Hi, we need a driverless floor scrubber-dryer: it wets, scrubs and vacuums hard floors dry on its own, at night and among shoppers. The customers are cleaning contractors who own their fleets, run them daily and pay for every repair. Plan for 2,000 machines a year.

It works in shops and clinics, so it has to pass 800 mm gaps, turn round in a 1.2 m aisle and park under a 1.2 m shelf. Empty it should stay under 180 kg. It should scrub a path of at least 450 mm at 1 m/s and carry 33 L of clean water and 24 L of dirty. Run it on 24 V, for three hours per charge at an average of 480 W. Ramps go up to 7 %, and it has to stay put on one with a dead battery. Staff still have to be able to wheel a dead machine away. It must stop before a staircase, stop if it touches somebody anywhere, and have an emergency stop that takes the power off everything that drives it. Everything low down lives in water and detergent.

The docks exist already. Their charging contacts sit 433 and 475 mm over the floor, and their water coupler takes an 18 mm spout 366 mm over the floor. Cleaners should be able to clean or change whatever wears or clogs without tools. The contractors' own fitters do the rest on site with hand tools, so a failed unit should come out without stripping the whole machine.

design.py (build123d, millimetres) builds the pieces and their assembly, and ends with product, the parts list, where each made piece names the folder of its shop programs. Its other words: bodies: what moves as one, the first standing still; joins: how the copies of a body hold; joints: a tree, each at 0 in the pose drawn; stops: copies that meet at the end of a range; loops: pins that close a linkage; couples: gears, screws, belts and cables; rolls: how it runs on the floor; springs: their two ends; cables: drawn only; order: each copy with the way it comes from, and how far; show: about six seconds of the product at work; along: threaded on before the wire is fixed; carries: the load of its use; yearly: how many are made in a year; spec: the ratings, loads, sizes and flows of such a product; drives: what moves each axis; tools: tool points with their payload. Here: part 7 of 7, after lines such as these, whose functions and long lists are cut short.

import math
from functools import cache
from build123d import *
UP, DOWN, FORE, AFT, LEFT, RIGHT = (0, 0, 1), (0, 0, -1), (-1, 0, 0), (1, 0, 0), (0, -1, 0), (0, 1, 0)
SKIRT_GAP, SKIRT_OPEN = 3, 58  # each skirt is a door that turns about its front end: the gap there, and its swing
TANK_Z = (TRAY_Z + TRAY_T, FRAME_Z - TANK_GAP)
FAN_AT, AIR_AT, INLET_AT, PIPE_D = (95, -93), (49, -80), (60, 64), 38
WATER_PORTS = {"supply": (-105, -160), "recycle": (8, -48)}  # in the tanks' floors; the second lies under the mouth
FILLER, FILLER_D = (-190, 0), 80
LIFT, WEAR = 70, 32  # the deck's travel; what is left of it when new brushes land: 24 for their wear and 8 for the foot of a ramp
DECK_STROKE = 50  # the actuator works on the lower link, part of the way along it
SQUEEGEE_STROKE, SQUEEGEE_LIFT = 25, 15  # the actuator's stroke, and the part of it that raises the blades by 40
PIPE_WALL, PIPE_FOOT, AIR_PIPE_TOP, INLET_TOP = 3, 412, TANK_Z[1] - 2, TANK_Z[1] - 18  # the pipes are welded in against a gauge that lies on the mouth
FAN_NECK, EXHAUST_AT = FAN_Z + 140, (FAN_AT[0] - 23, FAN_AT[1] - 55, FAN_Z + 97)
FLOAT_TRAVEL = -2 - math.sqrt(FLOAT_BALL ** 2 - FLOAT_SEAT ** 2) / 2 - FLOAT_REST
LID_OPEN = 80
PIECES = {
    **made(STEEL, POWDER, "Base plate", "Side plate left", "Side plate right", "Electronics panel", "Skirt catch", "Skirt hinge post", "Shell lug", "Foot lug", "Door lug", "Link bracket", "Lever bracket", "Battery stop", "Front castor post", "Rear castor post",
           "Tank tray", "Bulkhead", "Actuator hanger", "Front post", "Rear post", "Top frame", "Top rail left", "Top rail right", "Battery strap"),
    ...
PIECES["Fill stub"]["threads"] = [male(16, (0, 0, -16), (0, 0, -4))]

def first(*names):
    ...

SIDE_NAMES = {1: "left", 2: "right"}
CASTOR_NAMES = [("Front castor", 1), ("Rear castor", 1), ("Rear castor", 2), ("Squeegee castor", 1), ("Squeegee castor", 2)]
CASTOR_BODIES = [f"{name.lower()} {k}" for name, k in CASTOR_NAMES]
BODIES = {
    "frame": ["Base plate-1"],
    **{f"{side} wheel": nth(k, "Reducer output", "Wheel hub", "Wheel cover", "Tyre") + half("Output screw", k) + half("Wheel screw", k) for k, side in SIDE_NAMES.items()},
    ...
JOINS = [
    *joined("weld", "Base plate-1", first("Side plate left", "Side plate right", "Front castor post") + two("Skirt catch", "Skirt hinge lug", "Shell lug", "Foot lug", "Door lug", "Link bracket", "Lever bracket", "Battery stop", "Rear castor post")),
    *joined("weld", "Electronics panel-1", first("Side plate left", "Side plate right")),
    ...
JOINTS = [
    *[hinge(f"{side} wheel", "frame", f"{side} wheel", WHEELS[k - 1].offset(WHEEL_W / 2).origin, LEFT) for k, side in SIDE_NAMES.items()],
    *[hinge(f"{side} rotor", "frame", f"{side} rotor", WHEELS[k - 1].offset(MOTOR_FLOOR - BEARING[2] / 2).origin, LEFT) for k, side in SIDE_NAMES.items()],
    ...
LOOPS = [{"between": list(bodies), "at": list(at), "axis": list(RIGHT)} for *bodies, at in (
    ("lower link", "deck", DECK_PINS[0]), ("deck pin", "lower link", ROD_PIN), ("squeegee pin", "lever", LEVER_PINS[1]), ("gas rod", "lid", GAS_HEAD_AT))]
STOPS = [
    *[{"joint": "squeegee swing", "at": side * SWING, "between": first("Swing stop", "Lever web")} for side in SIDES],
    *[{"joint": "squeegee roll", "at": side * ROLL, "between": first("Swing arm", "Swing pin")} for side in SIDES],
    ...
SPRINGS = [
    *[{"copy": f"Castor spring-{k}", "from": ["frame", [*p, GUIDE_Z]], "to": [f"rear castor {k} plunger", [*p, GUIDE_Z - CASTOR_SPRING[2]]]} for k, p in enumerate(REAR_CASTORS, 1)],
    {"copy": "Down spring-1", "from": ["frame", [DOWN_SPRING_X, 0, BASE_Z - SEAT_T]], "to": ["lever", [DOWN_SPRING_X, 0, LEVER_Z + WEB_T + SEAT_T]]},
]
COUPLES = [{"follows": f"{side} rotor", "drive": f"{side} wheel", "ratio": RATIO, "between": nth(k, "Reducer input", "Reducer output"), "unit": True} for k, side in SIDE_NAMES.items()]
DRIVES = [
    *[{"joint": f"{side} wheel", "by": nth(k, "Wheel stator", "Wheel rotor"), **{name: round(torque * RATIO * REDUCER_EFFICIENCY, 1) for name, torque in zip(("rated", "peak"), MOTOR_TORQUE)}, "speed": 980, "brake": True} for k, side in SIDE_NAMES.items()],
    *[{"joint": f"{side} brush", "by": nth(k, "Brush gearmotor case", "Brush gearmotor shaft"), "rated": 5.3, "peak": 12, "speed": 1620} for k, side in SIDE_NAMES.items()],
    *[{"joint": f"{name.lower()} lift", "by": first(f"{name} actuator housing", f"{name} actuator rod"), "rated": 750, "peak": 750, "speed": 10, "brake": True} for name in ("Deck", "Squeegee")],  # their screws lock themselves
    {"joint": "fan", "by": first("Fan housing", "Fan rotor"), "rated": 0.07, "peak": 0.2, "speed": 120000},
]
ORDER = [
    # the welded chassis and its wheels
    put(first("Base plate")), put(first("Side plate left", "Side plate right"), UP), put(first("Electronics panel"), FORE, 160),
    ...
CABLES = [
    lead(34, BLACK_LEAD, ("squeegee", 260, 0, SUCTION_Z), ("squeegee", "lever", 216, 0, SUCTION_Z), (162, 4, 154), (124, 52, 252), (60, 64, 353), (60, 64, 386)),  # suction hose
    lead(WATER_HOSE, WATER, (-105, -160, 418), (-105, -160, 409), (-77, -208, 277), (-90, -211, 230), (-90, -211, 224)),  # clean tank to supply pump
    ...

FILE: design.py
product = {
    "name": "Autonomous floor scrubber-dryer",
    "yearly": 2000,
    "pieces": PIECES,
    "bodies": BODIES,
    "joins": JOINS,
    "joints": JOINTS,
    "loops": LOOPS,
    "stops": STOPS,
    "couples": COUPLES,
    "springs": SPRINGS,
    "drives": DRIVES,
    "tools": [{"on": "Clean tank-1", "at": [-185, 0, 630], "payload_kg": 33}, {"on": "Recovery tank-1", "at": [40, 0, 620], "payload_kg": 24}],  # the payload is water
    "rolls": {"along": list(FORE), "wheels": [*([f"{side} wheel", f"Tyre-{k}"] for k, side in SIDE_NAMES.items()), *([f"{body} roll", f"{name} wheel-{k}"] for body, (name, k) in zip(CASTOR_BODIES, CASTOR_NAMES) if name != "Squeegee castor")]},
    "cables": CABLES,
    "order": ORDER,
    "show": [
        {"move": {"lid": LID_OPEN, "left skirt": SKIRT_OPEN, "right skirt": SKIRT_OPEN, "squeegee lift": SQUEEGEE_LIFT, "squeegee float": 0, "deck lift": 0, "deck float": 0}, "seconds": 1},
        {"move": {"lid": 0, "left skirt": 0, "right skirt": 0, "squeegee lift": SQUEEGEE_LIFT - SQUEEGEE_STROKE, "squeegee float": SQUEEGEE_STROKE - SQUEEGEE_LIFT, "deck lift": DECK_STROKE, "deck float": WEAR * DECK_STROKE / LIFT}, "seconds": 1},
        {"light": True, "move": {"roll": 250, "left brush": 720, "right brush": -720, "fan": 1440, "squeegee swing": 8}, "seconds": 1.5, "steady": True},
        {"move": {"roll": 500, "left brush": 1440, "right brush": -1440, "fan": 2880, "squeegee swing": 0}, "seconds": 1.5, "steady": True},
        {"move": {"deck lift": 0, "deck float": 0, "squeegee lift": SQUEEGEE_LIFT, "squeegee float": 0}, "seconds": 1},
    ],
    "carries": [{"on": first("Clean tank"), "newtons": 330}, {"on": first("Recovery tank"), "newtons": 240}],
    "spec": {"size": [810, 700, 1070], "grams": 157000, "volts": 24, "watts": 480, "run_hours": 3, "flows": [
        {"of": "air", "bar": 0.18, "in": [*INLET_AT, PIPE_FOOT + 4], "out": list(Vector(EXHAUST_AT) + Vector(LEFT) * 40), "open": {"float": 0}, "shut": {"float": FLOAT_TRAVEL}, "bore": 8},
        {"of": "water", "bar": 0.04, "in": [*FILLER, TANK_Z[1] - 45], "out": [*WATER_PORTS["supply"], TANK_Z[0] - 18], "bore": 6}]},
}
